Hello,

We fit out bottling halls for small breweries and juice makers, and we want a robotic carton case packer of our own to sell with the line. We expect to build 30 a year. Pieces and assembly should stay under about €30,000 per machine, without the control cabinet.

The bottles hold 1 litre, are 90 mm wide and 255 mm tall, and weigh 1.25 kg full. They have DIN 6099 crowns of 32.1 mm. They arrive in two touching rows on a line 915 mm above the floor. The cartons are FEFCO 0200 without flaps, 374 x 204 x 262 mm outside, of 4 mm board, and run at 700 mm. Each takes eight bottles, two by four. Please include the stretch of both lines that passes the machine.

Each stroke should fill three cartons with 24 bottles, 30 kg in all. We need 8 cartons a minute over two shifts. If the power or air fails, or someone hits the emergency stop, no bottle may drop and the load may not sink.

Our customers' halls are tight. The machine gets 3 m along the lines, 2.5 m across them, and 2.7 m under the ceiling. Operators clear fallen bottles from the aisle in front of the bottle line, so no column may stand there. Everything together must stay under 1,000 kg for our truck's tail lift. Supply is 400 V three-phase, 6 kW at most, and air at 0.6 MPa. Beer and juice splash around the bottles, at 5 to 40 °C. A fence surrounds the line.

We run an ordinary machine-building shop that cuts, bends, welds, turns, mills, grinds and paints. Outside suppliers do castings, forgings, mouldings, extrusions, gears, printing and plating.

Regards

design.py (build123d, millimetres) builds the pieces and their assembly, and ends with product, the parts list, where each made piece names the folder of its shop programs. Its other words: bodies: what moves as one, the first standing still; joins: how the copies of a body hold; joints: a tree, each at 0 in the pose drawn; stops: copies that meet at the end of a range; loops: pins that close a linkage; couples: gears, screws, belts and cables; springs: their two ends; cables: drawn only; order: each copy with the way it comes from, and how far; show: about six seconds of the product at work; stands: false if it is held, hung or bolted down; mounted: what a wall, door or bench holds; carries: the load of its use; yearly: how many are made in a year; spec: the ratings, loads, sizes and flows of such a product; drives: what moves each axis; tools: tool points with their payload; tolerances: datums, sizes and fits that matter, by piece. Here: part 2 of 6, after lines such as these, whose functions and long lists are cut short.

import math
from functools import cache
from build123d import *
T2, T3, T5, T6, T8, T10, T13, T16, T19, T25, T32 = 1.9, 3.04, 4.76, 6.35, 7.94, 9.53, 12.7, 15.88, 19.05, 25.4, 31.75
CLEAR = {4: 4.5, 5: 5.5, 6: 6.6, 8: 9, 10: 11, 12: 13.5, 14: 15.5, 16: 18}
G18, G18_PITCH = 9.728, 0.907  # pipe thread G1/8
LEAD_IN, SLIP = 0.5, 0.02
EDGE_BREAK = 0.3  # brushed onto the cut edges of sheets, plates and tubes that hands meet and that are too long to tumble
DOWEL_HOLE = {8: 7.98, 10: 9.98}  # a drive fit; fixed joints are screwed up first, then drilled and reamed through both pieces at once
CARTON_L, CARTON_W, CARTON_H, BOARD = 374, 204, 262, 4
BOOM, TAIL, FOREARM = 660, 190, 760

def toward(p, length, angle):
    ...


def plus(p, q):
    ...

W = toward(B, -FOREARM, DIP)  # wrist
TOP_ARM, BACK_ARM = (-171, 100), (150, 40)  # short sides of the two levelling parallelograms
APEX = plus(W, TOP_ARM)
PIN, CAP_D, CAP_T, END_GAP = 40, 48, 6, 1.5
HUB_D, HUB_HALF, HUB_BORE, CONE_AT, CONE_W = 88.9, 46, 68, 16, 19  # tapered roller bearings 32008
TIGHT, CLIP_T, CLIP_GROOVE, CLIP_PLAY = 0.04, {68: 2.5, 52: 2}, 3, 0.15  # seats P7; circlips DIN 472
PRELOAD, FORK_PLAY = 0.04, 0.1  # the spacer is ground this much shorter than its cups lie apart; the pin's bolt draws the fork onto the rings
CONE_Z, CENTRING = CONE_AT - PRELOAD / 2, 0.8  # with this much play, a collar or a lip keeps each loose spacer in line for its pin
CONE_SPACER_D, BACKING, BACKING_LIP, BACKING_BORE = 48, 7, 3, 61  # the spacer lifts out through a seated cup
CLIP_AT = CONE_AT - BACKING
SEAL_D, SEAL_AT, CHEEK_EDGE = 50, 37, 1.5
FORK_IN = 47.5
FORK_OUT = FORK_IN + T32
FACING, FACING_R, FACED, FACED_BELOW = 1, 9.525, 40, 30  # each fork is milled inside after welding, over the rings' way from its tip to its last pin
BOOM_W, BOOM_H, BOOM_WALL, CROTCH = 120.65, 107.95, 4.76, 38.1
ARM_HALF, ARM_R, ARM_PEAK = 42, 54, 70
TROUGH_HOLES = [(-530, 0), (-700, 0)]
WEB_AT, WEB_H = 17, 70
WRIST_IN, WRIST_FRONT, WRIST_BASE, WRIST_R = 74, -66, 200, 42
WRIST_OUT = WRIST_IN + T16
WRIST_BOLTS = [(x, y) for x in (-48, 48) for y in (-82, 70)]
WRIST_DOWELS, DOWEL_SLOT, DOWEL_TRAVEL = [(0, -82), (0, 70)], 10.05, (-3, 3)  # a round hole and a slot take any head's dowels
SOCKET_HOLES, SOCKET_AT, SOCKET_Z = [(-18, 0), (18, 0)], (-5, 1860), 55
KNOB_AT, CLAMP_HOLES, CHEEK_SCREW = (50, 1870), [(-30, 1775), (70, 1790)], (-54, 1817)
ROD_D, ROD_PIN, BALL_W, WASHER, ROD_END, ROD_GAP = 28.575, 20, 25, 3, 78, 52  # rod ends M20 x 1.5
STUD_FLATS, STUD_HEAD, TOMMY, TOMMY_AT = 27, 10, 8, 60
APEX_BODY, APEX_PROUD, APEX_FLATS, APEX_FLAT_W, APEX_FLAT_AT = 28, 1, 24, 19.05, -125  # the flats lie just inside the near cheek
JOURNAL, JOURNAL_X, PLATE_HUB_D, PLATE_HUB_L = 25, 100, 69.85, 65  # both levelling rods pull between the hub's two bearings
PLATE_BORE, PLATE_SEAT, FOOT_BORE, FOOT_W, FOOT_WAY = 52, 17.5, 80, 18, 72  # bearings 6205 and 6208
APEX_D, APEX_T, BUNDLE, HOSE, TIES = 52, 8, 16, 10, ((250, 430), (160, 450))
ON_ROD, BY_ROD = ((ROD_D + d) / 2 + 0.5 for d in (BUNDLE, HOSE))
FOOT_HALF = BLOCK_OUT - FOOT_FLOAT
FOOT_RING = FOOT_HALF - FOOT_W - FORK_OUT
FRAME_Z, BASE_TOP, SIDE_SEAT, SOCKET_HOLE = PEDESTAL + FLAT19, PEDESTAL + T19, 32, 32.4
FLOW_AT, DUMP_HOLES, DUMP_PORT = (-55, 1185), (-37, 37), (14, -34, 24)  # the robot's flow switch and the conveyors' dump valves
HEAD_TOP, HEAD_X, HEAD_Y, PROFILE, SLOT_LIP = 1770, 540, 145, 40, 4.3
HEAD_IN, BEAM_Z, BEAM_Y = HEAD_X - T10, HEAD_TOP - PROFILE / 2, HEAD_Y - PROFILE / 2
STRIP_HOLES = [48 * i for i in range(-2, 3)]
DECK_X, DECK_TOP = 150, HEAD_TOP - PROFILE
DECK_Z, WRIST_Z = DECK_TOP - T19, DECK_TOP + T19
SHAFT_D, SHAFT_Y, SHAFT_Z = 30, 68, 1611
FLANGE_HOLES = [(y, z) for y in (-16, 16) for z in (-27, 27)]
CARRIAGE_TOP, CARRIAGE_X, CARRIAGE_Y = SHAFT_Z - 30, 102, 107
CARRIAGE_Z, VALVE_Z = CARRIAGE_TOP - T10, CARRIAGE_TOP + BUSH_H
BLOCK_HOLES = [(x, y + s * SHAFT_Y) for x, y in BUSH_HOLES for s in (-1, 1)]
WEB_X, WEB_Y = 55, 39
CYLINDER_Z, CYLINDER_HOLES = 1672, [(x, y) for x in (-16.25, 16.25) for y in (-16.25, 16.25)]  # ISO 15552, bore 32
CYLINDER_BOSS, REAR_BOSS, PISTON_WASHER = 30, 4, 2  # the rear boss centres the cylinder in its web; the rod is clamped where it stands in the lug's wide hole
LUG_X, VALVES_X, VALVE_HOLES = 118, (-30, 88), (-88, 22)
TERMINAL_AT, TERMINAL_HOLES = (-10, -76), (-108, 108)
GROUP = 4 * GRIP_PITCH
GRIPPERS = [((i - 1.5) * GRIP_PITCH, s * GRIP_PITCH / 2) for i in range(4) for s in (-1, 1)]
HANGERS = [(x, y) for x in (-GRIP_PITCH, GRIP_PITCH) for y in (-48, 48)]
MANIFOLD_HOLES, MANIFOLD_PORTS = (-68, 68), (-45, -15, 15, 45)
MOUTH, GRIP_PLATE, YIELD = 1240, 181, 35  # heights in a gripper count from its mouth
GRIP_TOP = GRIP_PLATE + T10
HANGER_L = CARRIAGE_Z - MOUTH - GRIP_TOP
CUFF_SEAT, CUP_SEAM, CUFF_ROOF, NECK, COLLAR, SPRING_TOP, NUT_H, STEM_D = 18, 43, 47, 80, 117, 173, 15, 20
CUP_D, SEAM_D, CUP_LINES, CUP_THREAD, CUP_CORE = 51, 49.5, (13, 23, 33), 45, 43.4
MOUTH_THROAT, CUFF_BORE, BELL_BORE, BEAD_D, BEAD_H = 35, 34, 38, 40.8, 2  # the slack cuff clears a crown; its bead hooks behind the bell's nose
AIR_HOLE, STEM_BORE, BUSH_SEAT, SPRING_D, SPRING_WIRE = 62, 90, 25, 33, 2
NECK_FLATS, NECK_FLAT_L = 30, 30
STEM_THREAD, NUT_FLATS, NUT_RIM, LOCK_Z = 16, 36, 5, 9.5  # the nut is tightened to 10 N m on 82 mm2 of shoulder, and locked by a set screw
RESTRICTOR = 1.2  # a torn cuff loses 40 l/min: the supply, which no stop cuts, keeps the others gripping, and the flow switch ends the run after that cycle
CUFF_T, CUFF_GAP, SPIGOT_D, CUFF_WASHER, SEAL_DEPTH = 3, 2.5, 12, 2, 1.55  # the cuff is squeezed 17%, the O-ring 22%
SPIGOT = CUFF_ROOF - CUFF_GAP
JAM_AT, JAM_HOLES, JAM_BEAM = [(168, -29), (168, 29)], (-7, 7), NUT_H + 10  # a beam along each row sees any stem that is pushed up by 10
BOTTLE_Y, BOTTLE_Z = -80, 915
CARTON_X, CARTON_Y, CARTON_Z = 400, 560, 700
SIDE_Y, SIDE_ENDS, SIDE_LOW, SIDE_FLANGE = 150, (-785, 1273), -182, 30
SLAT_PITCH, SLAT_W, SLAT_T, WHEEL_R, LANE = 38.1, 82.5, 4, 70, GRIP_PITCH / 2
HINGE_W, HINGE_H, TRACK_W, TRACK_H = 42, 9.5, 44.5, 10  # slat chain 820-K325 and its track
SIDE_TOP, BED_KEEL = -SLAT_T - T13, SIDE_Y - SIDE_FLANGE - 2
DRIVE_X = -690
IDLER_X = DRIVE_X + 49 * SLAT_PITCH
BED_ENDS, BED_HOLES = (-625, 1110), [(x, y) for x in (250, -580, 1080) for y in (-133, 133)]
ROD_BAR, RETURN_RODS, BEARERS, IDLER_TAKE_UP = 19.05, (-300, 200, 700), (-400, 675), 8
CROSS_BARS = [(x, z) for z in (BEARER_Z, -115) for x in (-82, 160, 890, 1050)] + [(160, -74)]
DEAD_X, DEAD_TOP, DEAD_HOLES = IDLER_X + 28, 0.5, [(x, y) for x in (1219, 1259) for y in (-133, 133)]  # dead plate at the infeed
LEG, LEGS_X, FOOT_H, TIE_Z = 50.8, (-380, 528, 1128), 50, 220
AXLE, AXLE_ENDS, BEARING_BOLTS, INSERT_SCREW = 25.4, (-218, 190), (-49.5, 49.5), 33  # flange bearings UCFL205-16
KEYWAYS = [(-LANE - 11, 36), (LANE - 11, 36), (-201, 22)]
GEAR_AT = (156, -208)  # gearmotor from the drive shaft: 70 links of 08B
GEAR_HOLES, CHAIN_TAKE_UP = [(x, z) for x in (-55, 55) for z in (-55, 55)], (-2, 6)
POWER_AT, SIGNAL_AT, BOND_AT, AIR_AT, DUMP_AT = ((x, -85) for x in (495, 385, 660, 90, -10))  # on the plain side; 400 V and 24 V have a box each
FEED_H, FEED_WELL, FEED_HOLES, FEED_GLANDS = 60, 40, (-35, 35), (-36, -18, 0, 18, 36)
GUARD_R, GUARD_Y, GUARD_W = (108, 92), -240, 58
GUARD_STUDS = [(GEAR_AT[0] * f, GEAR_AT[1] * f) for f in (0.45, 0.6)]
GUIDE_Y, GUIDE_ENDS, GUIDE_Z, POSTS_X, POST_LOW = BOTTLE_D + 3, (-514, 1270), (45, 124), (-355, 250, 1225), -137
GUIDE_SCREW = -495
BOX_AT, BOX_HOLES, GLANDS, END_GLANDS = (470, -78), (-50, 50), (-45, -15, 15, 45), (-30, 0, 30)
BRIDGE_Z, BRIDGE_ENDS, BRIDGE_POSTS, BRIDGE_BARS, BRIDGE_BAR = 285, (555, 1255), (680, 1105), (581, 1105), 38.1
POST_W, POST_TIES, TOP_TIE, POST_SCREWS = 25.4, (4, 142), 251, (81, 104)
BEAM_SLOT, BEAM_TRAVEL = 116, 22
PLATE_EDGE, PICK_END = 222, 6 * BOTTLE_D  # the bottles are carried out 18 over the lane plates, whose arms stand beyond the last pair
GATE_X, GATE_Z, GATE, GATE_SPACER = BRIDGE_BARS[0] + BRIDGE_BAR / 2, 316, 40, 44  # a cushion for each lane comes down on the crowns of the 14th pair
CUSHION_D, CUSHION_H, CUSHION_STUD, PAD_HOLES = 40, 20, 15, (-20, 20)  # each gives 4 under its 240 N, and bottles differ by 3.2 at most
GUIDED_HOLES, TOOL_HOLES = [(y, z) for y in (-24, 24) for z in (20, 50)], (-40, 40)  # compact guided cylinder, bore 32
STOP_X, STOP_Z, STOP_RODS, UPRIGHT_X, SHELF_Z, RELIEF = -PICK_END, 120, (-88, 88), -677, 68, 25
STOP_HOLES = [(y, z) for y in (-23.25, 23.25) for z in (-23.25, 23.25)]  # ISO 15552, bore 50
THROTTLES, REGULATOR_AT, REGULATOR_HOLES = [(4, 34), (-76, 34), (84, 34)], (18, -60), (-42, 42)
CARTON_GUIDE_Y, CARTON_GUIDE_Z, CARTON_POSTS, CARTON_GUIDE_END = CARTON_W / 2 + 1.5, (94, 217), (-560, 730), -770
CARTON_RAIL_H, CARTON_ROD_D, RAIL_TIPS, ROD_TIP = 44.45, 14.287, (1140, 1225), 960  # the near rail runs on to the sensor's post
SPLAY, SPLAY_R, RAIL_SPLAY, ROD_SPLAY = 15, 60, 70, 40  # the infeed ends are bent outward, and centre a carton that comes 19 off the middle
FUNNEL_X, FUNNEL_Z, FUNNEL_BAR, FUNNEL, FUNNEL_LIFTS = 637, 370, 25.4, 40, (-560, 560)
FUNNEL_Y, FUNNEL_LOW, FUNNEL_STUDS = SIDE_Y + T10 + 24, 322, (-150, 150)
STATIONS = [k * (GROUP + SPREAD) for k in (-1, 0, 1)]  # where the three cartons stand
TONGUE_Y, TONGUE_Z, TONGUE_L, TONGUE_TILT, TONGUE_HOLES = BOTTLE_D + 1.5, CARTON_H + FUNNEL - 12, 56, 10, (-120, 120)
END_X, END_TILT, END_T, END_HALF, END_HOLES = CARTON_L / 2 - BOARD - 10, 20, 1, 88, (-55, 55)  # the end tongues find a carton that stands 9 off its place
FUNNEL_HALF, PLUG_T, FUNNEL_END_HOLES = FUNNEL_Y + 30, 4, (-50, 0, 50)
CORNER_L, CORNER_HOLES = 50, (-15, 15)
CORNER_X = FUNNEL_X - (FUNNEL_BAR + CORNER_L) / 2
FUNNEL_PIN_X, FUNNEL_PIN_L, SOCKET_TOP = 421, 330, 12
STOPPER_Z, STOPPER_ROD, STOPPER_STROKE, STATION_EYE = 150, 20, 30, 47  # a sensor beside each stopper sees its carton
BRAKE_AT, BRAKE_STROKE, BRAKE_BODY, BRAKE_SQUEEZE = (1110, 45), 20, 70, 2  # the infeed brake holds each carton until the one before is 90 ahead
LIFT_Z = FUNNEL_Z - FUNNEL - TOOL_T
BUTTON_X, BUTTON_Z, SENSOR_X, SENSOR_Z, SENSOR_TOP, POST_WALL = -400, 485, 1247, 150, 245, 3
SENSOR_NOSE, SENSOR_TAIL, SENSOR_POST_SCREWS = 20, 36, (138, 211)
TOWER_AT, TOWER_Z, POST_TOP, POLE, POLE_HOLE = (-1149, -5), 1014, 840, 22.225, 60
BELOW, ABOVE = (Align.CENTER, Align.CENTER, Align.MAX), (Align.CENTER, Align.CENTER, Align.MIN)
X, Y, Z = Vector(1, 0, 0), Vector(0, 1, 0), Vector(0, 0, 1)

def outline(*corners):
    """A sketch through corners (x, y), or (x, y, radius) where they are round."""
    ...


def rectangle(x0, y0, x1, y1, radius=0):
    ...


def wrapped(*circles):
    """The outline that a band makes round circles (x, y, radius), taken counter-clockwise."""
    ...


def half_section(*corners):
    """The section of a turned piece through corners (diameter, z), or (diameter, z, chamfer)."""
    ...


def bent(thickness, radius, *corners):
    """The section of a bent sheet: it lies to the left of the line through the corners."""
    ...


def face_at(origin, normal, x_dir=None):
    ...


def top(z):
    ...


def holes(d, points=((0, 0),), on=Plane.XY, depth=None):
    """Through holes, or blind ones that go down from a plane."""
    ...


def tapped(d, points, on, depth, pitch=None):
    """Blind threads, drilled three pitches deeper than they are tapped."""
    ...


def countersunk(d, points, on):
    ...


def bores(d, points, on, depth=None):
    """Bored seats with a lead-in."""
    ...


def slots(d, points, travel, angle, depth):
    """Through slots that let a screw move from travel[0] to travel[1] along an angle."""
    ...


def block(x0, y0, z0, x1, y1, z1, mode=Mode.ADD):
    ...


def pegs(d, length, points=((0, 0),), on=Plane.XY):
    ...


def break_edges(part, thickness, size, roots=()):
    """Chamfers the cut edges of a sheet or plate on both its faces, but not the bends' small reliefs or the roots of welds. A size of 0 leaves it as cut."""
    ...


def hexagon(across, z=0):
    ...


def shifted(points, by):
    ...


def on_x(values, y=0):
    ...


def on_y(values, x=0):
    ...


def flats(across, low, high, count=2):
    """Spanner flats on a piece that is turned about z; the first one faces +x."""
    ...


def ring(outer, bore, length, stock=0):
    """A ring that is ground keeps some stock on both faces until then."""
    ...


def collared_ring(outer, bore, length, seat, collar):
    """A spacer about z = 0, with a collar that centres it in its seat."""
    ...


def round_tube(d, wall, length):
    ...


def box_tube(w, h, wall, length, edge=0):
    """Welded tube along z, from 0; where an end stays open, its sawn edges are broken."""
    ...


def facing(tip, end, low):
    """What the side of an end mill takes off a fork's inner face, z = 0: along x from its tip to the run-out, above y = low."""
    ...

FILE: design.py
def make_forearm_bottom():
    with BuildPart() as part:
        extrude(rectangle(-FOREARM, T6 - ARM_HALF, TAIL, ARM_HALF - T6), T5)
    return part.part


def make_cable_trough(edge=EDGE_BREAK):
    with BuildPart() as part:
        extrude(Plane.YZ.offset(-790) * bent(T2, 2, (-ARM_HALF, 72), (-ARM_HALF, 0), (ARM_HALF, 0), (ARM_HALF, 72)), 455, dir=X)
        extrude(Plane.XZ * outline((-490, -1), (-330, -1), (-330, 22), (-490, 6)), 50, both=True, mode=Mode.SUBTRACT)  # clears the forearm's slope
        break_edges(part, T2, edge)
        holes(CLEAR[6], TROUGH_HOLES)
    return part.part


def make_link_web():
    with BuildPart() as part:
        with BuildSketch():
            add(rectangle(0, -WEB_H / 2, TAIL, WEB_H / 2))
            with Locations((0, 0), (TAIL, 0)):
                Circle(HUB_D / 2, mode=Mode.SUBTRACT)
        extrude(amount=T13)
    return part.part


def hub(outer, bearing, half, seat):
    """Bored through in one pass. A circlip backs each bearing, and bears on its groove's inner wall; it is greased for life."""
    bore, groove = bearing - TIGHT, CLIP_T[bearing] + CLIP_PLAY
    with BuildPart() as part:
        revolve(half_section((bore, -half, 1), (outer, -half, LEAD_IN), (outer, half, LEAD_IN), (bore, half, 1)))
        for z in (seat - CLIP_T[bearing], -seat - CLIP_PLAY):
            holes(bearing + CLIP_GROOVE, on=top(z + groove), depth=groove)
    return part.part


def make_hub():
    return hub(HUB_D, HUB_BORE, HUB_HALF, CLIP_AT)


def make_backing_ring():
    """Stands between circlip and cup. Its lip centres the spacer, and takes the drift that drives the cup out from the other side."""
    outer, lip = HUB_BORE - TIGHT - 0.1, CONE_SPACER_D + CENTRING
    with BuildPart() as part:
        revolve(half_section((lip, 0, LEAD_IN), (outer, 0, LEAD_IN), (outer, BACKING, LEAD_IN), (BACKING_BORE, BACKING, LEAD_IN), (BACKING_BORE, BACKING_LIP),
                             (lip, BACKING_LIP, LEAD_IN)))
    return part.part


def pin(half):
    """The head bears at z = 0; the shank ends short of the fork's other face, so that the cap clamps it."""
    tip = END_GAP - 2 * half
    with BuildPart() as part:
        revolve(half_section((0, tip), (PIN - SLIP, tip, 1), (PIN - SLIP, 0), (CAP_D, 0), (CAP_D, CAP_T, 1), (0, CAP_T)))
        tapped(12, [(0, 0)], face_at((0, 0, tip), -Z), 24)
    return part.part


def make_pin():
    return pin(FORK_OUT)


def make_foot_pin():
    return pin(FOOT_HALF)


def make_wrist_pin():
    return pin(WRIST_OUT)


def make_elbow_pin():
    tip, seat = END_GAP - 2 * FORK_OUT, JOURNAL_X - FORK_OUT
    end = seat + PLATE_HUB_L - END_GAP
    with BuildPart() as part:
        revolve(half_section((0, tip), (PIN - SLIP, tip, 1), (PIN - SLIP, 0), (CAP_D, 0), (CAP_D, seat - 3, 1), (32, seat - 3), (32, seat), (JOURNAL, seat),
                             (JOURNAL, end, 1), (0, end)))
        tapped(12, [(0, 0)], face_at((0, 0, tip), -Z), 24)
        tapped(10, [(0, 0)], top(end), 24)
    return part.part


def make_pin_cap():  # quenched and tempered: it carries the bolt's preload across the gap to the pin's end
    return ring(CAP_D, CLEAR[12], CAP_T)


def make_cone_spacer(stock=0):  # ground to suit its hub and bearings: its length sets the preload
    return ring(CONE_SPACER_D, PIN + 0.2, 2 * CONE_Z, stock)


def fork_ring(fork, stock):  # ground to suit its fork and bearings
    return ring(SEAL_D, PIN + 0.05, fork + FACING - FORK_PLAY - CONE_Z - CONE_W, stock)


def make_seal_ring(stock=0):
    return fork_ring(FORK_IN, stock)


def make_wrist_ring(stock=0):
    return fork_ring(WRIST_IN, stock)


def make_foot_ring():
    return collared_ring(SEAL_D, PIN + 0.05, FOOT_RING, FOOT_WAY, 6)


# ---------------------------------------------------------------- levelling and wrist
def make_elbow_plate(edge=EDGE_BREAK):
    with BuildPart() as part:
        extrude(wrapped((0, 0, 50), (*BACK_ARM, 26), (*TOP_ARM, 26)), T16)
        break_edges(part, T16, edge)
        holes(PLATE_HUB_D + 0.2)
        holes(ROD_PIN, [BACK_ARM, TOP_ARM])
    return part.part


def make_plate_hub():
    return hub(PLATE_HUB_D, PLATE_BORE, PLATE_HUB_L / 2, PLATE_SEAT)


def make_plate_spacer():
    return collared_ring(31.75, JOURNAL + 0.2, 2 * PLATE_SEAT, PLATE_BORE, 8)


def make_journal_cap():
    return ring(31.75, CLEAR[10], CAP_T)


def levelling_rod(centres):
    """The thread at the tommy hole's end is left-handed: turned in place, a quarter turn tilts the head by 0.3 degrees."""
    length = centres - 2 * ROD_GAP
    with BuildPart() as part:
        pegs(ROD_D, length)
        for end in (top(length), face_at((0, 0, 0), -Z)):
            tapped(20, [(0, 0)], end, 34)
        holes(TOMMY, on=face_at((0, 0, length - TOMMY_AT), X))
    return part.part


def make_top_rod():
    return levelling_rod(FOREARM)


def make_upright_rod():
    return levelling_rod(BOOM)


def threaded_end(z):
    """Relief and M20 x 1.5 thread, from the end of a plain shank upward."""
    return [(ROD_PIN - SLIP, z - 5), (17.7, z - 5), (17.7, z - 1), (20, z - 1), (20, z + 19.5, 1.2), (0, z + 19.5)]


def make_rod_stud():
    with BuildPart() as part:
        revolve(half_section((0, -STUD_HEAD), (31, -STUD_HEAD, 1.5), (31, 0), (ROD_PIN - SLIP, 0), *threaded_end(BALL_W + WASHER + T16)))
        flats(STUD_FLATS, -STUD_HEAD, 0, 6)
    return part.part


def make_apex_pin():
    """Its nut draws the shoulder, z = 0, against the far cheek alone: the body slides in the near one, and the cap only closes its end."""
    tail = APEX_T - WRIST_IN - WRIST_OUT - APEX_PROUD
    with BuildPart() as part:
        revolve(half_section((0, tail), (APEX_BODY - SLIP, tail, LEAD_IN), (APEX_BODY - SLIP, 0, LEAD_IN), (ROD_PIN - SLIP, 0),
                             *threaded_end(APEX_T + T16 + 2 * WASHER + BALL_W)))
        flats(APEX_FLATS, APEX_FLAT_AT - APEX_FLAT_W / 2, APEX_FLAT_AT + APEX_FLAT_W / 2)
        tapped(10, [(0, 0)], face_at((0, 0, tail), -Z), 22)
    return part.part


def make_apex_cap():
    with BuildPart() as part:
        revolve(half_section((CLEAR[10], 0), (APEX_D, 0, LEAD_IN), (APEX_D, APEX_T, 1.5), (22.6, APEX_T), (CLEAR[10], APEX_T - 5.8)))
    return part.part


def make_apex_collar():
    return ring(APEX_D, ROD_PIN + 0.1, APEX_T)


def wrist_cheek(apex_bore):
    with BuildPart() as part:
        with BuildSketch():
            add(outline((WRIST_FRONT, WRIST_Z), (90, WRIST_Z), (90, 1785), toward(W, WRIST_R, -50), toward(W, WRIST_R, 85), (112, 1925, 30), toward(APEX, 32, 48),
                        toward(APEX, 32, 158), (WRIST_FRONT, 1888)))
            with Locations(W):
                Circle(WRIST_R)
            with Locations(APEX):
                Circle(32)
        extrude(amount=T16)
        facing(W[0] + BOOM_H, W[0] - FACED, W[1] - FACED_BELOW)
        for face in (face_at((*W, T16), Z), face_at((*W, FACING), -Z)):
            bores(PIN, [(0, 0)], face)
        holes(apex_bore, [APEX])
        holes(CLEAR[8], CLAMP_HOLES)  # hold the plate while it is bored
    return part.part


def make_wrist_cheek():
    return wrist_cheek(ROD_PIN)


def make_near_wrist_cheek():
    with BuildPart() as part:
        add(wrist_cheek(APEX_BODY))
        mirror(about=Plane.XY, mode=Mode.REPLACE)
        holes(6, [CHEEK_SCREW])
    return part.part


def make_wrist_base():
    with BuildPart() as part:
        extrude(rectangle(-WRIST_BASE / 2, -WRIST_BASE / 2, WRIST_BASE / 2, WRIST_BASE / 2, 10), T19)
        holes(CLEAR[12], WRIST_BOLTS)
        holes(10.02, WRIST_DOWELS[:1])
        slots(DOWEL_SLOT, WRIST_DOWELS[1:], DOWEL_TRAVEL, 90, T19)
    return part.part


def make_wrist_front():
    with BuildPart() as part:
        extrude(rectangle(-WRIST_IN, WRIST_Z, WRIST_IN, 1888), T10)
        holes(6, shifted(SOCKET_HOLES, SOCKET_AT))
        holes(12, [KNOB_AT])
    return part.part


def make_socket_plate():
    with BuildPart() as part:
        extrude(rectangle(-36, -16, 36, 84, 5), T3)
        holes(CLEAR[6], SOCKET_HOLES)
        holes(SOCKET_HOLE, [(0, SOCKET_Z)])
    return part.part


# ---------------------------------------------------------------- head
def beam(length):
    """Profile 40 x 40 with four 8 mm slots."""
    face = PROFILE / 2
    slot = [(4.1, face + 1), (4.1, face - SLOT_LIP), (10, face - SLOT_LIP, 0.5), (10, face - 8), (5.5, face - 12.3)]
    with BuildPart() as part:
        with BuildSketch():
            RectangleRounded(PROFILE, PROFILE, 2)
            with PolarLocations(0, 4):
                add(outline(*slot, *[(-c[0], *c[1:]) for c in slot[::-1]]), mode=Mode.SUBTRACT)
            with GridLocations(30, 30, 2, 2):
                RectangleRounded(5.5, 5.5, 1, mode=Mode.SUBTRACT)
            Circle(3.4, mode=Mode.SUBTRACT)
        extrude(amount=length / 2, both=True)
    return part.part


def make_long_beam():
    return beam(2 * HEAD_IN)


def make_cross_beam():
    return beam(2 * (HEAD_Y - PROFILE))


def make_nut_strip():
    with BuildPart() as part:
        Box(208, T13, T6, align=BELOW)
        holes(8, on_x(STRIP_HOLES))
    return part.part


def make_end_plate():
    half = [(88, 1567), (110, 1582), (110, DECK_TOP, 4), (HEAD_Y, DECK_TOP), (HEAD_Y, HEAD_TOP)]
    shafts = on_x((-SHAFT_Y, SHAFT_Y), SHAFT_Z)
    with BuildPart() as part:
        extrude(outline(*half, *[(-c[0], *c[1:]) for c in half[::-1]]), T10)
        holes(66, on_x((-55, 55), 1696))
        holes(CLEAR[8], on_x(STRIP_HOLES, BEAM_Z) + [plus(s, h) for s in shafts for h in FLANGE_HOLES])
        holes(CLEAR[12], shafts)
    return part.part


def make_shaft_flange():
    with BuildPart() as part:
        extrude(rectangle(-25, -36, 25, 36, 5), T16)
        bores(SHAFT_D, [(0, 0)], top(T16))
        holes(8, FLANGE_HOLES)
    return part.part


def make_deck():
    with BuildPart() as part:
        extrude(rectangle(-DECK_X, 5 - HEAD_Y, DECK_X, HEAD_Y - 5, 10), T19)
        holes(CLEAR[8], [(x, y) for x in STRIP_HOLES for y in (-BEAM_Y, BEAM_Y)])
        countersunk(8, [(x, y) for x in (-WEB_X, WEB_X) for y in (-WEB_Y, WEB_Y)], top(T19))
        holes(12, WRIST_BOLTS)
        holes(DOWEL_HOLE[10], WRIST_DOWELS)
        holes(5, shifted(on_x(TERMINAL_HOLES), TERMINAL_AT))
    return part.part


def make_centre_web():
    """Its two edges are milled square to its faces, and to the height of the cylinder's seat."""
    height, seat = DECK_Z - CARRIAGE_TOP, (0, CYLINDER_Z - CARRIAGE_TOP)
    with BuildPart() as part:
        extrude(rectangle(-50, 0, 50, height), T16)
        bores(CYLINDER_BOSS, [seat], top(T16))  # ISO 15552
        holes(CLEAR[6], shifted(CYLINDER_HOLES, seat))
        for y, way in ((0, -Y), (height, Y)):
            tapped(8, on_x((-WEB_Y, WEB_Y)), face_at((0, y, T16 / 2), way), 19)
    return part.part


def carriage(d, points):
    with BuildPart() as part:
        extrude(rectangle(-CARRIAGE_X, -CARRIAGE_Y, CARRIAGE_X, CARRIAGE_Y, 4), T10)
        holes(d, points)
        holes(CLEAR[8], HANGERS)
        holes(5, on_x(MANIFOLD_HOLES))
    return part.part


def make_carriage_plate():
    return carriage(6, BLOCK_HOLES)


def make_centre_plate():
    return carriage(CLEAR[8], [(x, y) for x in (-WEB_X, WEB_X) for y in (-WEB_Y, WEB_Y)])


def make_valve_deck():
    with BuildPart() as part:
        extrude(Plane.XZ * bent(T5, 6, (-77, 0), (LUG_X, 0), (LUG_X, 48)), CARRIAGE_Y, both=True)
        for s in (-1, 1):
            block(LUG_X - 16, s * 32, -1, LUG_X + 1, s * (CARRIAGE_Y + 1), 50, Mode.SUBTRACT)
        holes(CLEAR[6], BLOCK_HOLES)
        holes(4, [(x, s * y) for x in VALVES_X for y in VALVE_HOLES for s in (-1, 1)])
        holes(CLEAR[12], [(0, CYLINDER_Z - VALVE_Z)], Plane.YZ)
    return part.part


def spacer_bar(d, length, thread, depth):
    with BuildPart() as part:
        pegs(d, length)
        for end in (top(length), face_at((0, 0, 0), -Z)):
            tapped(thread, [(0, 0)], end, depth)
    return part.part


def make_hanger():
    return spacer_bar(15.875, HANGER_L, 8, 19)


def make_gripper_plate(edge=EDGE_BREAK):
    with BuildPart() as part:
        extrude(rectangle(1 - GROUP / 2, -70, GROUP / 2 - 1, 70, 3), T10)
        break_edges(part, T10, edge)
        bores(BUSH_SEAT, GRIPPERS, top(T10))
        holes(CLEAR[8], HANGERS)
        holes(CLEAR[4], [plus(p, h) for p in JAM_AT for h in on_y(JAM_HOLES)])
    return part.part


# ---------------------------------------------------------------- gripper: air squeezes a rubber cuff onto the crown
def make_mouth_ring():
    def across(z):
        return CUP_D + (SEAM_D - CUP_D) * z / CUP_SEAM

    lines = [(across(z) - 0.6 * deep, z + dz) for z in CUP_LINES for deep, dz in ((0, -0.4), (1, -0.4), (1, 0.4), (0, 0.4))]
    with BuildPart() as part:
        revolve(half_section((48, 0), (CUP_D, 0, LEAD_IN), *lines, (SEAM_D, CUP_SEAM, LEAD_IN), (CUP_THREAD, CUP_SEAM, LEAD_IN), (CUP_THREAD, CUP_SEAM - 13),
                             (CUP_CORE, CUP_SEAM - 13), (CUP_CORE, CUFF_SEAT), (MOUTH_THROAT, CUFF_SEAT), (MOUTH_THROAT, 14)))  # thread M45 x 1.5
    return part.part


def make_bell():
    nose, root = CUFF_SEAT + CUFF_GAP, CUP_CORE - 0.6
    step = CUFF_SEAT + CUFF_T + BEAD_H - 0.5
    with BuildPart() as part:
        revolve(half_section((BELL_BORE, nose), (BEAD_D, nose), (BEAD_D, step), (root, step), (root, CUP_SEAM - 12), (CUP_THREAD, CUP_SEAM - 11),
                             (CUP_THREAD, CUP_SEAM - 3), (root, CUP_SEAM - 3), (root, CUP_SEAM), (SEAM_D, CUP_SEAM, LEAD_IN), (46.5, 66), (42, 73), (34, NECK),
                             (24.2, NECK, 0.2), (24.2, NECK - SEAL_DEPTH), (20, NECK - SEAL_DEPTH), (20, 66), (BELL_BORE, 66)))  # threads M45 x 1.5 and M20 x 1.5
    return part.part


def make_stem():
    end, relief = GRIP_TOP + NUT_H, STEM_THREAD - 2.3
    with BuildPart() as part:
        revolve(half_section((6.8, SPIGOT), (SPIGOT_D, SPIGOT, 0.3), (SPIGOT_D, CUFF_ROOF), (18, CUFF_ROOF, LEAD_IN), (18, 66), (20, 67), (20, NECK - 3),
                             (17.7, NECK - 3), (17.7, NECK), (33, NECK, LEAD_IN), (33, COLLAR - 4), (40, COLLAR - 4), (40, COLLAR), (26, COLLAR), (26, COLLAR + 4),
                             (STEM_D - 0.15, COLLAR + 4), (STEM_D - 0.15, GRIP_TOP), (relief, GRIP_TOP), (relief, GRIP_TOP + 3), (STEM_THREAD, GRIP_TOP + 3),
                             (STEM_THREAD, end, 1), (8.8, end), (8.8, end - STEM_BORE), (6.8, end - STEM_BORE - 0.36)))  # threads M20 x 1.5 and M16 x 1.5
        flats(NECK_FLATS, NECK, NECK + NECK_FLAT_L, 6)
        holes(8, on=face_at((0, 0, SPIGOT), -Z), depth=12)  # the cuff's screw plugs this, with thread sealant
        holes(G18, on=top(end), depth=8)
        holes(RESTRICTOR, on=face_at((0, 0, AIR_HOLE), X), depth=STEM_D)
    return part.part


def make_cuff():
    flange, rim = CUFF_SEAT + CUFF_T, CUP_CORE - 0.1
    with BuildPart() as part:
        revolve(half_section((CUFF_BORE, CUFF_SEAT), (rim, CUFF_SEAT), (rim - 0.2, flange + BEAD_H), (BEAD_D + 0.1, flange + BEAD_H), (BEAD_D, flange),
                             (CUFF_BORE + 3.4, flange), (CUFF_BORE + 2.8, CUFF_ROOF, 1.5), (SPIGOT_D, CUFF_ROOF), (SPIGOT_D + 0.2, CUFF_ROOF - CUFF_T),
                             (CUFF_BORE - 0.6, CUFF_ROOF - CUFF_T, 1)))
    return part.part


def make_stem_bush():
    """The spring holds its flange against the plate."""
    nose = COLLAR + 4 + YIELD
    with BuildPart() as part:
        revolve(half_section((STEM_D, nose, LEAD_IN), (26, nose, LEAD_IN), (26, SPRING_TOP), (36, SPRING_TOP), (36, GRIP_PLATE), (BUSH_SEAT + 0.08, GRIP_PLATE),
                             (BUSH_SEAT + 0.08, GRIP_TOP - 0.5, LEAD_IN), (STEM_D, GRIP_TOP - 0.5, LEAD_IN)))
    return part.part


def make_stem_nut():
    with BuildPart() as part:
        revolve(half_section((STEM_THREAD, 0, LEAD_IN), (42, 0, LEAD_IN), (42, NUT_H - 3), (34, NUT_H), (STEM_THREAD, NUT_H, LEAD_IN)))  # thread M16 x 1.5
        flats(NUT_FLATS, NUT_RIM, NUT_H)
        holes(4, on=face_at((NUT_FLATS / 2, 0, LOCK_Z), X), depth=NUT_FLATS / 2)
    return part.part


def make_gripper_spring():
    with BuildPart() as part:
        pegs(SPRING_D, SPRING_TOP - COLLAR)
        holes(SPRING_D - 2 * SPRING_WIRE)
    return part.part

# ---------------------------------------------------------------- conveyors: both have the same sides, bed and drive
def conveyor_side(hand, edge):
    y, lip = hand * SIDE_Y, hand * (SIDE_Y - SIDE_FLANGE)
    corners = [(lip, SIDE_LOW), (y, SIDE_LOW), (y, SIDE_TOP), (lip, SIDE_TOP)][::hand]
    with BuildPart() as part:
        extrude(Plane.YZ.offset(SIDE_ENDS[0]) * bent(T3, 4, *corners), SIDE_ENDS[1] - SIDE_ENDS[0], dir=X)
        break_edges(part, T3, edge)
        holes(CLEAR[8], CROSS_BARS, Plane.XZ)
        holes(CLEAR[14], shifted(on_x(BEARING_BOLTS), (DRIVE_X, -WHEEL_R)), Plane.XZ)
        with BuildSketch(Plane.XZ), Locations((IDLER_X, -WHEEL_R)):
            SlotCenterToCenter(2 * IDLER_TAKE_UP, CLEAR[10])  # the idler is squared here, and the chains' sag is set
        extrude(amount=SIDE_Y, both=True, mode=Mode.SUBTRACT)
        holes(36, [(DRIVE_X, -WHEEL_R)], Plane.XZ)
        holes(CLEAR[6], [p for p in BED_HOLES + DEAD_HOLES if p[1] * hand > 0], top(SIDE_TOP), T3)
        if hand < 0:
            holes(CLEAR[5], shifted(on_x(BOX_HOLES), BOX_AT), Plane.XZ)
        else:
            holes(SOCKET_HOLE, [AIR_AT], Plane.XZ)
            holes(CLEAR[5], [plus(p, h) for p in (POWER_AT, SIGNAL_AT) for h in on_x(FEED_HOLES)], Plane.XZ)
            holes(CLEAR[6], [BOND_AT, *shifted(on_x(DUMP_HOLES), DUMP_AT)], Plane.XZ)
    return part.part


def make_drive_side(edge=EDGE_BREAK):
    return conveyor_side(-1, edge)


def make_plain_side(edge=EDGE_BREAK):
    return conveyor_side(1, edge)


def make_chain_bed():
    """The slats run on its top and their hinges in its two tracks; its edges lie on the sides' flanges, at z = 0."""
    first, last = BED_ENDS
    with BuildPart() as part:
        block(first, -SIDE_Y, 0, last, SIDE_Y, T13)
        block(first, -BED_KEEL, T13 - T19, last, BED_KEEL, 0)
        for y in (-LANE, LANE):
            block(first, y - TRACK_W / 2, T13 - TRACK_H, last, y + TRACK_W / 2, T13, Mode.SUBTRACT)
        holes(CLEAR[6], BED_HOLES[:2])
        holes(12, BED_HOLES[2:])  # the ends slide under their washers as the bed warms
    return part.part


def make_dead_plate():  # shorter than a bottle is wide
    with BuildPart() as part:
        extrude(rectangle(DEAD_X, -SIDE_Y, SIDE_ENDS[1], SIDE_Y, 3), T3)
        holes(CLEAR[6], DEAD_HOLES)
    return part.part


def make_dead_plate_spacer():
    return round_tube(15.875, 3.175, DEAD_TOP - T3 - SIDE_TOP)


def make_cross_bar():
    return spacer_bar(ROD_BAR, 2 * (SIDE_Y - T3), 8, 20)


def cross_rod():
    with BuildPart() as part:
        pegs(ROD_BAR, 2 * (SIDE_Y - T3))
    return part.part


def make_return_rod():  # carries the chains on their way back
    return cross_rod()


def make_bed_bearer():  # one of them lies under the gate
    return cross_rod()


def make_long_leg():
    return box_tube(LEG, LEG, T2, BOTTLE_Z + SIDE_LOW - FOOT_H - T16)


def make_short_leg():
    return box_tube(LEG, LEG, T2, CARTON_Z + SIDE_LOW - FOOT_H - T16)


def make_leg_tie():
    return box_tube(BRIDGE_BAR, BRIDGE_BAR, T2, 2 * (SIDE_Y - LEG))


def make_foot_plate():
    with BuildPart() as part:
        extrude(rectangle(-LEG / 2, -LEG / 2, LEG / 2, LEG / 2, 3), T16)
        holes(16)
    return part.part


def make_drive_shaft():
    with BuildPart() as part:
        pegs(AXLE, AXLE_ENDS[1] - AXLE_ENDS[0], on=face_at((0, AXLE_ENDS[0], 0), Y))
        for y, length in KEYWAYS:
            with BuildSketch(top(AXLE / 2)), Locations((0, y)):
                SlotOverall(length, 8, rotation=90)
            extrude(amount=-4, mode=Mode.SUBTRACT)
    return part.part


def make_motor_plate():
    x, z = GEAR_AT
    with BuildPart() as part:
        extrude(rectangle(x - 105, z - 80, x + 80, -72, 10), T6)
        for d, points in ((CLEAR[8], shifted(GEAR_HOLES, GEAR_AT)), (60.5, [GEAR_AT])):
            slots(d, points, CHAIN_TAKE_UP, math.degrees(math.atan2(z, x)), T6)
    return part.part


def guard_outline(inset=0):
    return wrapped((0, 0, GUARD_R[0] - inset), (*GEAR_AT, GUARD_R[1] - inset))


def make_guard_face(edge=EDGE_BREAK):
    with BuildPart() as part:
        extrude(guard_outline(), T2)
        break_edges(part, T2, edge)
        holes(CLEAR[6], GUARD_STUDS)
    return part.part


def make_guard_back(edge=EDGE_BREAK):
    with BuildPart() as part:
        extrude(guard_outline(), T2)
        break_edges(part, T2, edge)
        holes(CLEAR[6], GUARD_STUDS)
        holes(44, [(0, 0), GEAR_AT])
    return part.part


def make_guard_spacer():
    return round_tube(15.875, 3.175, GUARD_W - T2)


def make_guard_rim(edge=EDGE_BREAK):
    slant = math.degrees(math.atan2(GEAR_AT[1], GEAR_AT[0]) - math.acos((GUARD_R[0] - GUARD_R[1]) / math.hypot(*GEAR_AT)))
    with BuildPart() as part:
        with BuildSketch():
            add(guard_outline())
            add(guard_outline(T2), mode=Mode.SUBTRACT)
            with Locations(toward((GEAR_AT[0] / 2, GEAR_AT[1] / 2), sum(GUARD_R) / 2, slant)):
                Rectangle(20, 0.4, rotation=slant, mode=Mode.SUBTRACT)  # welded seam
        extrude(amount=GUARD_W - T2)
        break_edges(part, T2, edge)
    return part.part


def make_guard_stud():
    length = -GUARD_Y - GUARD_W - T2 - SIDE_Y - T6
    with BuildPart() as part:
        pegs(15.875, length)
        tapped(6, [(0, 0)], top(length), 14)
    return part.part


# ---------------------------------------------------------------- bottle guides, bridge and end stop
def post(height, studs, edge):
    with BuildPart() as part:
        extrude(outline((-28, POST_LOW), (28, POST_LOW), (28, height, 24), (-28, height, 24)), T6)
        break_edges(part, T6, edge)
        holes(CLEAR[8], on_y(studs))
    return part.part


def make_guide_post(edge=EDGE_BREAK):
    return post(178, GUIDE_Z, edge)


def make_carton_post(edge=EDGE_BREAK):
    return post(250, CARTON_GUIDE_Z, edge)


def guide_section(*half):
    return Plane.YZ.offset(GUIDE_ENDS[0]) * outline(*half, *[(c[0], -c[1], *c[2:]) for c in half[::-1]])


def make_guide_strip():
    with BuildPart() as part:
        extrude(guide_section((0, 26, 2), (16, 26, 1), (16, 16.36), (6, 18.96)), GUIDE_ENDS[1] - GUIDE_ENDS[0], dir=X)
        holes(8.5, on_x(POSTS_X[-1:]), Plane.XZ)  # the last stud pins the strip
    return part.part


def make_guide_rail():
    with BuildPart() as part:
        extrude(guide_section((6, 19), (16, 16.4), (22, 16.4, 1), (22, 8), (19, 6)), GUIDE_ENDS[1] - GUIDE_ENDS[0], dir=X)
        holes(8, on_x(POSTS_X), Plane.XZ)
        holes(5, [(GUIDE_SCREW, 0)], Plane.XZ)
    return part.part


def make_side_brace(edge=EDGE_BREAK):
    with BuildPart() as part:
        with BuildSketch():
            add(outline((SIDE_ENDS[0] - T6, 30, 12), (POSTS_X[0] - 28, 30), (POSTS_X[0] - 28, 70), (SIDE_ENDS[0] - T6, 70, 12)))
            for x, length in ((-762, 26), (-722, 30), (-590, 190)):
                with Locations((x, 50)):
                    SlotOverall(length, 13, mode=Mode.SUBTRACT)
        extrude(amount=T6)
        break_edges(part, T6, edge)
    return part.part


def make_cable_duct(edge=EDGE_BREAK):
    with BuildPart() as part:
        extrude(bent(T2, 2, (-22, 18), (-22, 0), (22, 0), (22, 18)), 340)
        with BuildSketch(Plane.XZ), Locations((0, 170)), GridLocations(1, 32, 1, 10):
            SlotOverall(22, 9, rotation=90)
        extrude(amount=-T2, mode=Mode.SUBTRACT)
        break_edges(part, T2, edge)
    return part.part


def make_bridge_post():
    return box_tube(LEG, POST_W, T2, BRIDGE_Z - POST_LOW, EDGE_BREAK)


def make_end_post():
    with BuildPart() as part:
        add(make_bridge_post())
        holes(4, on_y(POST_SCREWS), face_at((0, -POST_W / 2, -POST_LOW), -Y), T2)
    return part.part


def make_bridge_beam():
    with BuildPart() as part:
        add(box_tube(LEG, BOOM_H, T2, BRIDGE_ENDS[1] - BRIDGE_ENDS[0], EDGE_BREAK))
        with BuildSketch(face_at((-LEG / 2, 0, BEAM_SLOT), -X)):
            SlotCenterToCenter(BEAM_TRAVEL, CLEAR[10])
        extrude(amount=-T2, mode=Mode.SUBTRACT)
    return part.part


def make_bridge_bar():
    with BuildPart() as part:
        add(box_tube(BRIDGE_BAR, BRIDGE_BAR, T2, 2 * SIDE_Y + 2 * POST_W - LEG, EDGE_BREAK))
        holes(12, on_y([SIDE_Y - LEG / 2 + y for y in (-LANE, LANE)]), Plane.XZ)  # for a sensor over each lane
    return part.part


def lane_plate(edge, width, *lower):
    """Hangs from both bridge bars by tapered arms, the first of this width; its top edge has two notches."""
    first, second = (x - BRIDGE_BAR / 2 for x in BRIDGE_BARS)
    arms = [(second + 70, PLATE_EDGE), (second + 55, BRIDGE_Z), (second - 15, BRIDGE_Z), (second - 30, PLATE_EDGE),
            (first + width + 15, PLATE_EDGE), (first + width, BRIDGE_Z), (first, BRIDGE_Z), (PICK_END + 15, PLATE_EDGE)]
    with BuildPart() as part:
        with BuildSketch():
            add(outline(*lower, (GUIDE_ENDS[1], lower[-1][1]), (GUIDE_ENDS[1], PLATE_EDGE), *arms, (330, PLATE_EDGE)))
            with Locations(*on_x((352, 425), PLATE_EDGE)):
                SlotOverall(40, 12, rotation=90, mode=Mode.SUBTRACT)
        extrude(amount=T2)
        break_edges(part, T2, edge)
    return part.part


def make_lane_divider(edge=EDGE_BREAK):
    toe = UPRIGHT_X - 33  # welded under the stop's bracket
    return lane_plate(edge, 70, (330, 135), (GUIDE_ENDS[0], 135, 10), (GUIDE_ENDS[0], SHELF_Z - 2), (toe + 25, SHELF_Z - 2), (toe + 23, SHELF_Z), (toe, SHELF_Z),
                      (toe, -SLAT_T), (BED_ENDS[1], -SLAT_T), (BED_ENDS[1] + 20, DEAD_TOP + 1))


def make_neck_guide(edge=EDGE_BREAK):
    return lane_plate(edge, 135, (330, 155))


def make_gate_bracket():
    with BuildPart() as part:
        with BuildSketch():
            add(outline((-62, BRIDGE_Z), (62, BRIDGE_Z), (62, 445, 12), (-35, 445, 20), (-62, 410)))
            SlotArc(CenterArc((0, 315), 80, 60, 60), 9, mode=Mode.SUBTRACT)
            with Locations((0, GATE_Z + GUIDED_HOLES[0][1])):
                SlotCenterToCenter(72, CLEAR[8], mode=Mode.SUBTRACT)
        extrude(amount=T5)
        holes(CLEAR[8], shifted(GUIDED_HOLES[1::2], (0, GATE_Z)))
    return part.part


def make_gate_spacer():
    return round_tube(15.875, 3.175, GATE_SPACER)


def make_gate_pad():
    with BuildPart() as part:
        extrude(rectangle(-70, -22, 70, 22, 6), T19)
        countersunk(8, on_x(PAD_HOLES), top(T19))
        holes(8, on_x((-LANE, LANE)))
    return part.part


def make_end_wall():
    half = [(SIDE_Y, SIDE_LOW), (SIDE_Y, 91), (47, 91), (47, 85)]
    with BuildPart() as part:
        extrude(outline(*half, *[(-x, y) for x, y in half[::-1]]), T6)
        holes(12, THROTTLES)
        holes(6, shifted(on_x(REGULATOR_HOLES), REGULATOR_AT))
    return part.part


def make_stop_bracket():
    with BuildPart() as part:
        extrude(Plane.XZ * bent(T6, 10, (SIDE_ENDS[0], SHELF_Z), (UPRIGHT_X + T6, SHELF_Z), (UPRIGHT_X + T6, 156)), 110, both=True)
        upright = Plane.YZ.offset(UPRIGHT_X)
        holes(40.2, [(0, STOP_Z)], upright)
        holes(CLEAR[8], shifted(STOP_HOLES, (0, STOP_Z)), upright)
        holes(25, on_x(STOP_RODS, STOP_Z), upright)
    return part.part


def make_stop_gusset():
    with BuildPart() as part:
        extrude(outline((-58, 0), (T6 - 12, 0), (T6, 12), (T6, 80), (-4, 80), (-58, 6)), T5)
    return part.part


def make_rod_bush():
    seat, groove = 25.1, [(23.9, -T6 - 1.4), (23.9, -T6 - 0.1)]  # circlip DIN 471
    with BuildPart() as part:
        revolve(half_section((16.1, -T6 - 6, LEAD_IN), (seat, -T6 - 6, LEAD_IN), (seat, groove[0][1]), *groove, (seat, groove[1][1]), (seat, 0), (31, 0), (31, 30, 1),
                             (16.1, 30, LEAD_IN)))
    return part.part


def make_stop_rod():
    with BuildPart() as part:
        pegs(15.875, 284)
        tapped(8, [(0, 0)], face_at((0, 0, 0), -Z), 18)
    return part.part


def make_stop_plate():
    with BuildPart() as part:
        extrude(rectangle(-112, 10, 112, 170, 4), T8)
        extrude(rectangle(-4, 0, 4, SHELF_Z + 3), T8, mode=Mode.SUBTRACT)  # straddles the divider
        countersunk(8, on_x((0, *STOP_RODS), STOP_Z), top(T8))
    return part.part


# ---------------------------------------------------------------- carton guides and flap funnel
def carton_guide(section, y, tip, splay):
    """A bar along x whose infeed end is bent outward."""
    knee = (tip - splay * math.cos(math.radians(SPLAY)), y)
    with BuildPart() as part:
        with BuildLine():
            FilletPolyline((CARTON_GUIDE_END, y), knee, toward(knee, splay, SPLAY), radius=SPLAY_R)
        with BuildSketch(face_at((CARTON_GUIDE_END, y, 0), X)):
            add(section)
        sweep()
        holes(8, on_x(CARTON_POSTS), Plane.XZ)
    return part.part


def make_carton_rail():
    return carton_guide(Rectangle(T10, CARTON_RAIL_H), T10 / 2, RAIL_TIPS[0], RAIL_SPLAY)


def make_long_carton_rail():
    return carton_guide(Rectangle(T10, CARTON_RAIL_H), T10 / 2, RAIL_TIPS[1], RAIL_SPLAY)


def make_carton_rod():
    return carton_guide(Circle(CARTON_ROD_D / 2), CARTON_ROD_D / 2, ROD_TIP, ROD_SPLAY)


def make_lift_bracket(edge=EDGE_BREAK):
    with BuildPart() as part:
        extrude(rectangle(-45, POST_LOW, 45, LIFT_Z, 6), T10)
        break_edges(part, T10, edge)
        holes(CLEAR[8], [(x, LIFT_Z - z) for x, z in GUIDED_HOLES])
    return part.part


def funnel_tube(length, wall, points, top_hole):
    """Square tube along x, about its middle, with upright holes."""
    with BuildPart() as part:
        add(Plane.YZ.offset(-length / 2) * box_tube(FUNNEL_BAR, FUNNEL_BAR, wall, length))
        holes(CLEAR[8], on_x(points))
        holes(top_hole, on_x(points), top(FUNNEL_BAR / 2), wall)
    return part.part


def make_funnel_rail():
    with BuildPart() as part:
        add(funnel_tube(2 * FUNNEL_X - FUNNEL_BAR, T2, [x + h for x in FUNNEL_LIFTS for h in TOOL_HOLES], 14))
        holes(CLEAR[5], on_x([x + h for x in (-CORNER_X, CORNER_X) for h in CORNER_HOLES]), Plane.XZ)
    return part.part


def make_funnel_corner():
    with BuildPart() as part:
        extrude(rectangle(-CORNER_L / 2, -12.5, CORNER_L / 2, 12.5, 2), T10)
        holes(CLEAR[5], on_x(CORNER_HOLES))
    return part.part


def make_funnel_bar():
    return funnel_tube(2 * FUNNEL_HALF, POST_WALL, FUNNEL_STUDS, CLEAR[8])


def make_funnel_end():
    with BuildPart() as part:
        add(make_funnel_bar())
        holes(CLEAR[8], on_x(FUNNEL_END_HOLES), Plane.XZ)
    return part.part


def make_tongue_bar():
    half = FUNNEL_X - FUNNEL_BAR / 2
    with BuildPart() as part:
        block(-half, -T25 / 2, 0, half, T25 / 2, T8)
        holes(5, on_x([x + h for x in STATIONS for h in TONGUE_HOLES]))
    return part.part


def make_tongue():
    """Dips 12 into its carton and leads the bottles past the rim."""
    half = CARTON_L / 2 - BOARD - 8
    with BuildPart() as part:
        extrude(outline((15 - half, 0, 8), (half - 15, 0, 8), (half, TONGUE_L), (-half, TONGUE_L)), T3)
        holes(CLEAR[5], on_x(TONGUE_HOLES, TONGUE_L - T25 / 2))
    return part.part


def make_end_tongue():
    """A thin leaf: it dips into the carton, and the bottles bend it 7 aside against the end wall."""
    with BuildPart() as part:
        extrude(outline((15 - END_HALF, 0, 8), (END_HALF - 15, 0, 8), (END_HALF, TONGUE_L), (-END_HALF, TONGUE_L)), END_T)
        holes(CLEAR[5], on_x(END_HOLES, TONGUE_L - T13 / 2))
    return part.part


def end_bar_face():
    """The leaning face of a tongue bar, seen from the middle of an end bar."""
    slope, tilt = math.tan(math.radians(TONGUE_TILT)), math.radians(END_TILT)
    height = (TONGUE_L - T13 / 2) * math.cos(tilt) - (END_T + T8 / 2) * math.sin(tilt)
    return TONGUE_Y + T3 / math.cos(math.radians(TONGUE_TILT)) + slope * height, slope * math.cos(tilt), slope * math.sin(tilt)


def make_end_bar():
    half, mitre, bevel = end_bar_face()
    with BuildPart() as part:
        Box(2 * half + T13, T13, T8)
        for s in (-1, 1):
            split(bisect_by=Plane((s * half, 0, 0), z_dir=(s, -mitre, -bevel)), keep=Keep.BOTTOM)
        holes(5, on_x(END_HOLES))
    return part.part


def make_funnel_pin():
    """Steadies the funnel's free side when it is down."""
    with BuildPart() as part:
        revolve(half_section((0, -FUNNEL_PIN_L), (12, -FUNNEL_PIN_L, 3), (12, 23 - FUNNEL_PIN_L), (POLE, 28 - FUNNEL_PIN_L), (POLE, 0), (0, 0)))
    return part.part


def make_pin_socket():
    with BuildPart() as part:
        extrude(Plane.YZ * bent(T6, 10, (-SIDE_Y, -80), (-SIDE_Y, SOCKET_TOP), (-FUNNEL_Y - 25, SOCKET_TOP)), 25, both=True)
        holes(13, [(0, -FUNNEL_Y)])
    return part.part


def cylinder_seat(z):
    holes(CYLINDER_BOSS + 0.2, [(0, z)])
    holes(CLEAR[6], shifted(CYLINDER_HOLES, (0, z)))


def make_stopper_post(edge=EDGE_BREAK):
    ear, high, low = STATION_EYE + 18, STOPPER_Z + 30, STOPPER_Z - 18
    with BuildPart() as part:
        extrude(outline((-30, POST_LOW, 6), (30, POST_LOW, 6), (30, low, 6), (ear, low, 6), (ear, high, 6), (-30, high, 6)), T6)
        break_edges(part, T6, edge)
        cylinder_seat(STOPPER_Z)
        holes(12, [(STATION_EYE, STOPPER_Z)])
    return part.part


def make_brake_post():
    with BuildPart() as part:
        extrude(rectangle(-30, SIDE_TOP - 70, 30, BRAKE_AT[1] + 30, 6), T6)
        cylinder_seat(BRAKE_AT[1])
    return part.part


def make_button_post():
    with BuildPart() as part:
        add(box_tube(FUNNEL_BAR, FUNNEL_BAR, T2, BUTTON_Z + 60 - POST_LOW, EDGE_BREAK))
        holes(CLEAR[5], on_y((-30, 30)), face_at((0, 0, BUTTON_Z - POST_LOW), X))
    return part.part


def make_sensor_post():
    with BuildPart() as part:
        add(box_tube(LEG, LEG, POST_WALL, SENSOR_TOP - POST_LOW, EDGE_BREAK))
        holes(12, on=face_at((0, 0, SENSOR_Z - POST_LOW), Y))
        holes(5, on_y(SENSOR_POST_SCREWS), face_at((LEG / 2, 0, -POST_LOW), X), POST_WALL)
    return part.part


def make_tower_foot():
    with BuildPart() as part:
        pegs(200, T10)
        holes(CLEAR[10], [toward((0, 0), 80, a) for a in (90, 210, 330)])
    return part.part


def make_tower_post():
    with BuildPart() as part:
        add(box_tube(LEG, LEG, T2, POST_TOP - T10))
        holes(12, on=face_at((0, 0, POLE_HOLE), -Y), depth=LEG)  # the lead's way out
    return part.part


def make_post_cap():
    with BuildPart() as part:
        extrude(rectangle(-LEG / 2, -LEG / 2, LEG / 2, LEG / 2, 3), T6)
        holes(POLE + 0.2)
    return part.part


def make_tower_pole():
    return round_tube(POLE, 3.175, TOWER_Z + 25 - POST_TOP)


# ---------------------------------------------------------------- standard parts and bought units
CAP_HEAD = {4: 7, 5: 8.5, 6: 10, 8: 13, 10: 16, 12: 18}
HEX_HEAD = {6: (10, 4), 8: (13, 5.3), 10: (16, 6.4), 12: (18, 7.5), 14: (21, 8.8)}
HEX_KEY = {4: 3, 5: 4, 6: 5, 8: 6, 10: 8, 12: 10}


def shank(d, length):
    revolve(half_section((0, -length), (d, -length, 0.6), (d, 0), (0, 0)))


@cache
def make_cap_screw(d, length):
    with BuildPart() as part:
        shank(d, length)
        revolve(half_section((0, 0), (CAP_HEAD[d], 0), (CAP_HEAD[d], d, d / 10), (0, d)))
        extrude(hexagon(HEX_KEY[d], d), -0.55 * d, mode=Mode.SUBTRACT)
    return part.part


@cache
def make_hex_bolt(d, length):
    with BuildPart() as part:
        shank(d, length)
        extrude(hexagon(HEX_HEAD[d][0]), HEX_HEAD[d][1])
    return part.part


@cache
def make_button_screw(d, length):
    with BuildPart() as part:
        shank(d, length)
        revolve(half_section((0, 0), (1.75 * d, 0), (1.75 * d, 0.08 * d), (1.55 * d, 0.25 * d), (0.72 * d, 0.55 * d), (0, 0.55 * d)))
        extrude(hexagon(HEX_KEY[d] - 1, 0.55 * d), -0.35 * d, mode=Mode.SUBTRACT)
    return part.part


@cache
def make_flat_screw(d, length):
    with BuildPart() as part:
        revolve(half_section((0, -length), (d, -length, 0.6), (d, -0.62 * d), (2.24 * d, 0), (0, 0)))
        extrude(hexagon(HEX_KEY[d] - 1), -0.4 * d, mode=Mode.SUBTRACT)
    return part.part


@cache
def make_stud(d, length):
    with BuildPart() as part:
        shank(d, length)
    return part.part


@cache
def make_nut(d, across, height):
    with BuildPart() as part:
        extrude(hexagon(across), height)
        holes(d)
    return part.part


@cache
def make_lock_nut(d, across, height, overall):
    with BuildPart() as part:
        extrude(hexagon(across), height)
        pegs(0.9 * across, overall)
        holes(d)
    return part.part


def make_o_ring():
    with BuildPart() as part:
        Torus(11, 1)
    return part.part


@cache
def make_ring(outer, bore, width):
    with BuildPart() as part:
        pegs(outer, width)
        holes(bore)
    return part.part


def make_dowel(d, length):
    with BuildPart() as part:
        revolve(half_section((0, 0), (d, 0, d / 10), (d, length, d / 10), (0, length)))
    return part.part


@cache
def make_key(width, height, length):
    """Parallel key DIN 6885 A: along y, standing on z = 0."""
    with BuildPart() as part:
        with BuildSketch():
            SlotOverall(length, width, rotation=90)
        extrude(amount=height)
    return part.part


def make_bearing_cup():
    with BuildPart() as part:
        revolve(half_section((58, 0), (HUB_BORE, 0, 0.5), (HUB_BORE, 14.5), (65, 14.5)))
    return part.part


def make_bearing_cone():
    with BuildPart() as part:
        revolve(half_section((PIN, 0), (57.9, 0), (64.9, 14.5), (64.9, 16), (54, CONE_W), (PIN, CONE_W, 0.5)))
    return part.part


def circlip(bearing):
    outer = bearing + CLIP_GROOVE
    with BuildPart() as part:
        pegs(outer, CLIP_T[bearing], on=top(-CLIP_T[bearing]))
        holes(0.86 * bearing, [(0.8, 0)])
        block(0, -5, -3, outer, 5, 1, Mode.SUBTRACT)
    return part.part


def make_bush_clip():
    with BuildPart() as part:
        pegs(30.5, 1.2)
        holes(23.9)
        block(0, -1.5, -1, 20, 1.5, 2, Mode.SUBTRACT)
    return part.part


def tie(*held):
    """A cable tie round circles (x, y, radius), taken counter-clockwise."""
    with BuildPart() as part:
        with BuildSketch():
            add(wrapped(*[(x, y, r + 1.2) for x, y, r in held]))
            add(wrapped(*held), mode=Mode.SUBTRACT)
        extrude(amount=3.8, both=True)
    return part.part


def cable_tie(*more):
    return tie((0, 0, ROD_D / 2), (0, ON_ROD, BUNDLE / 2), *more)


def post_tie(*leads):
    r = 1.5 * T2
    return tie((r, r - POST_W, r), (LEG - r, r - POST_W, r), (LEG - r, -r, r), (r, -r, r), *[(x, y, d / 2) for x, y, d in leads])
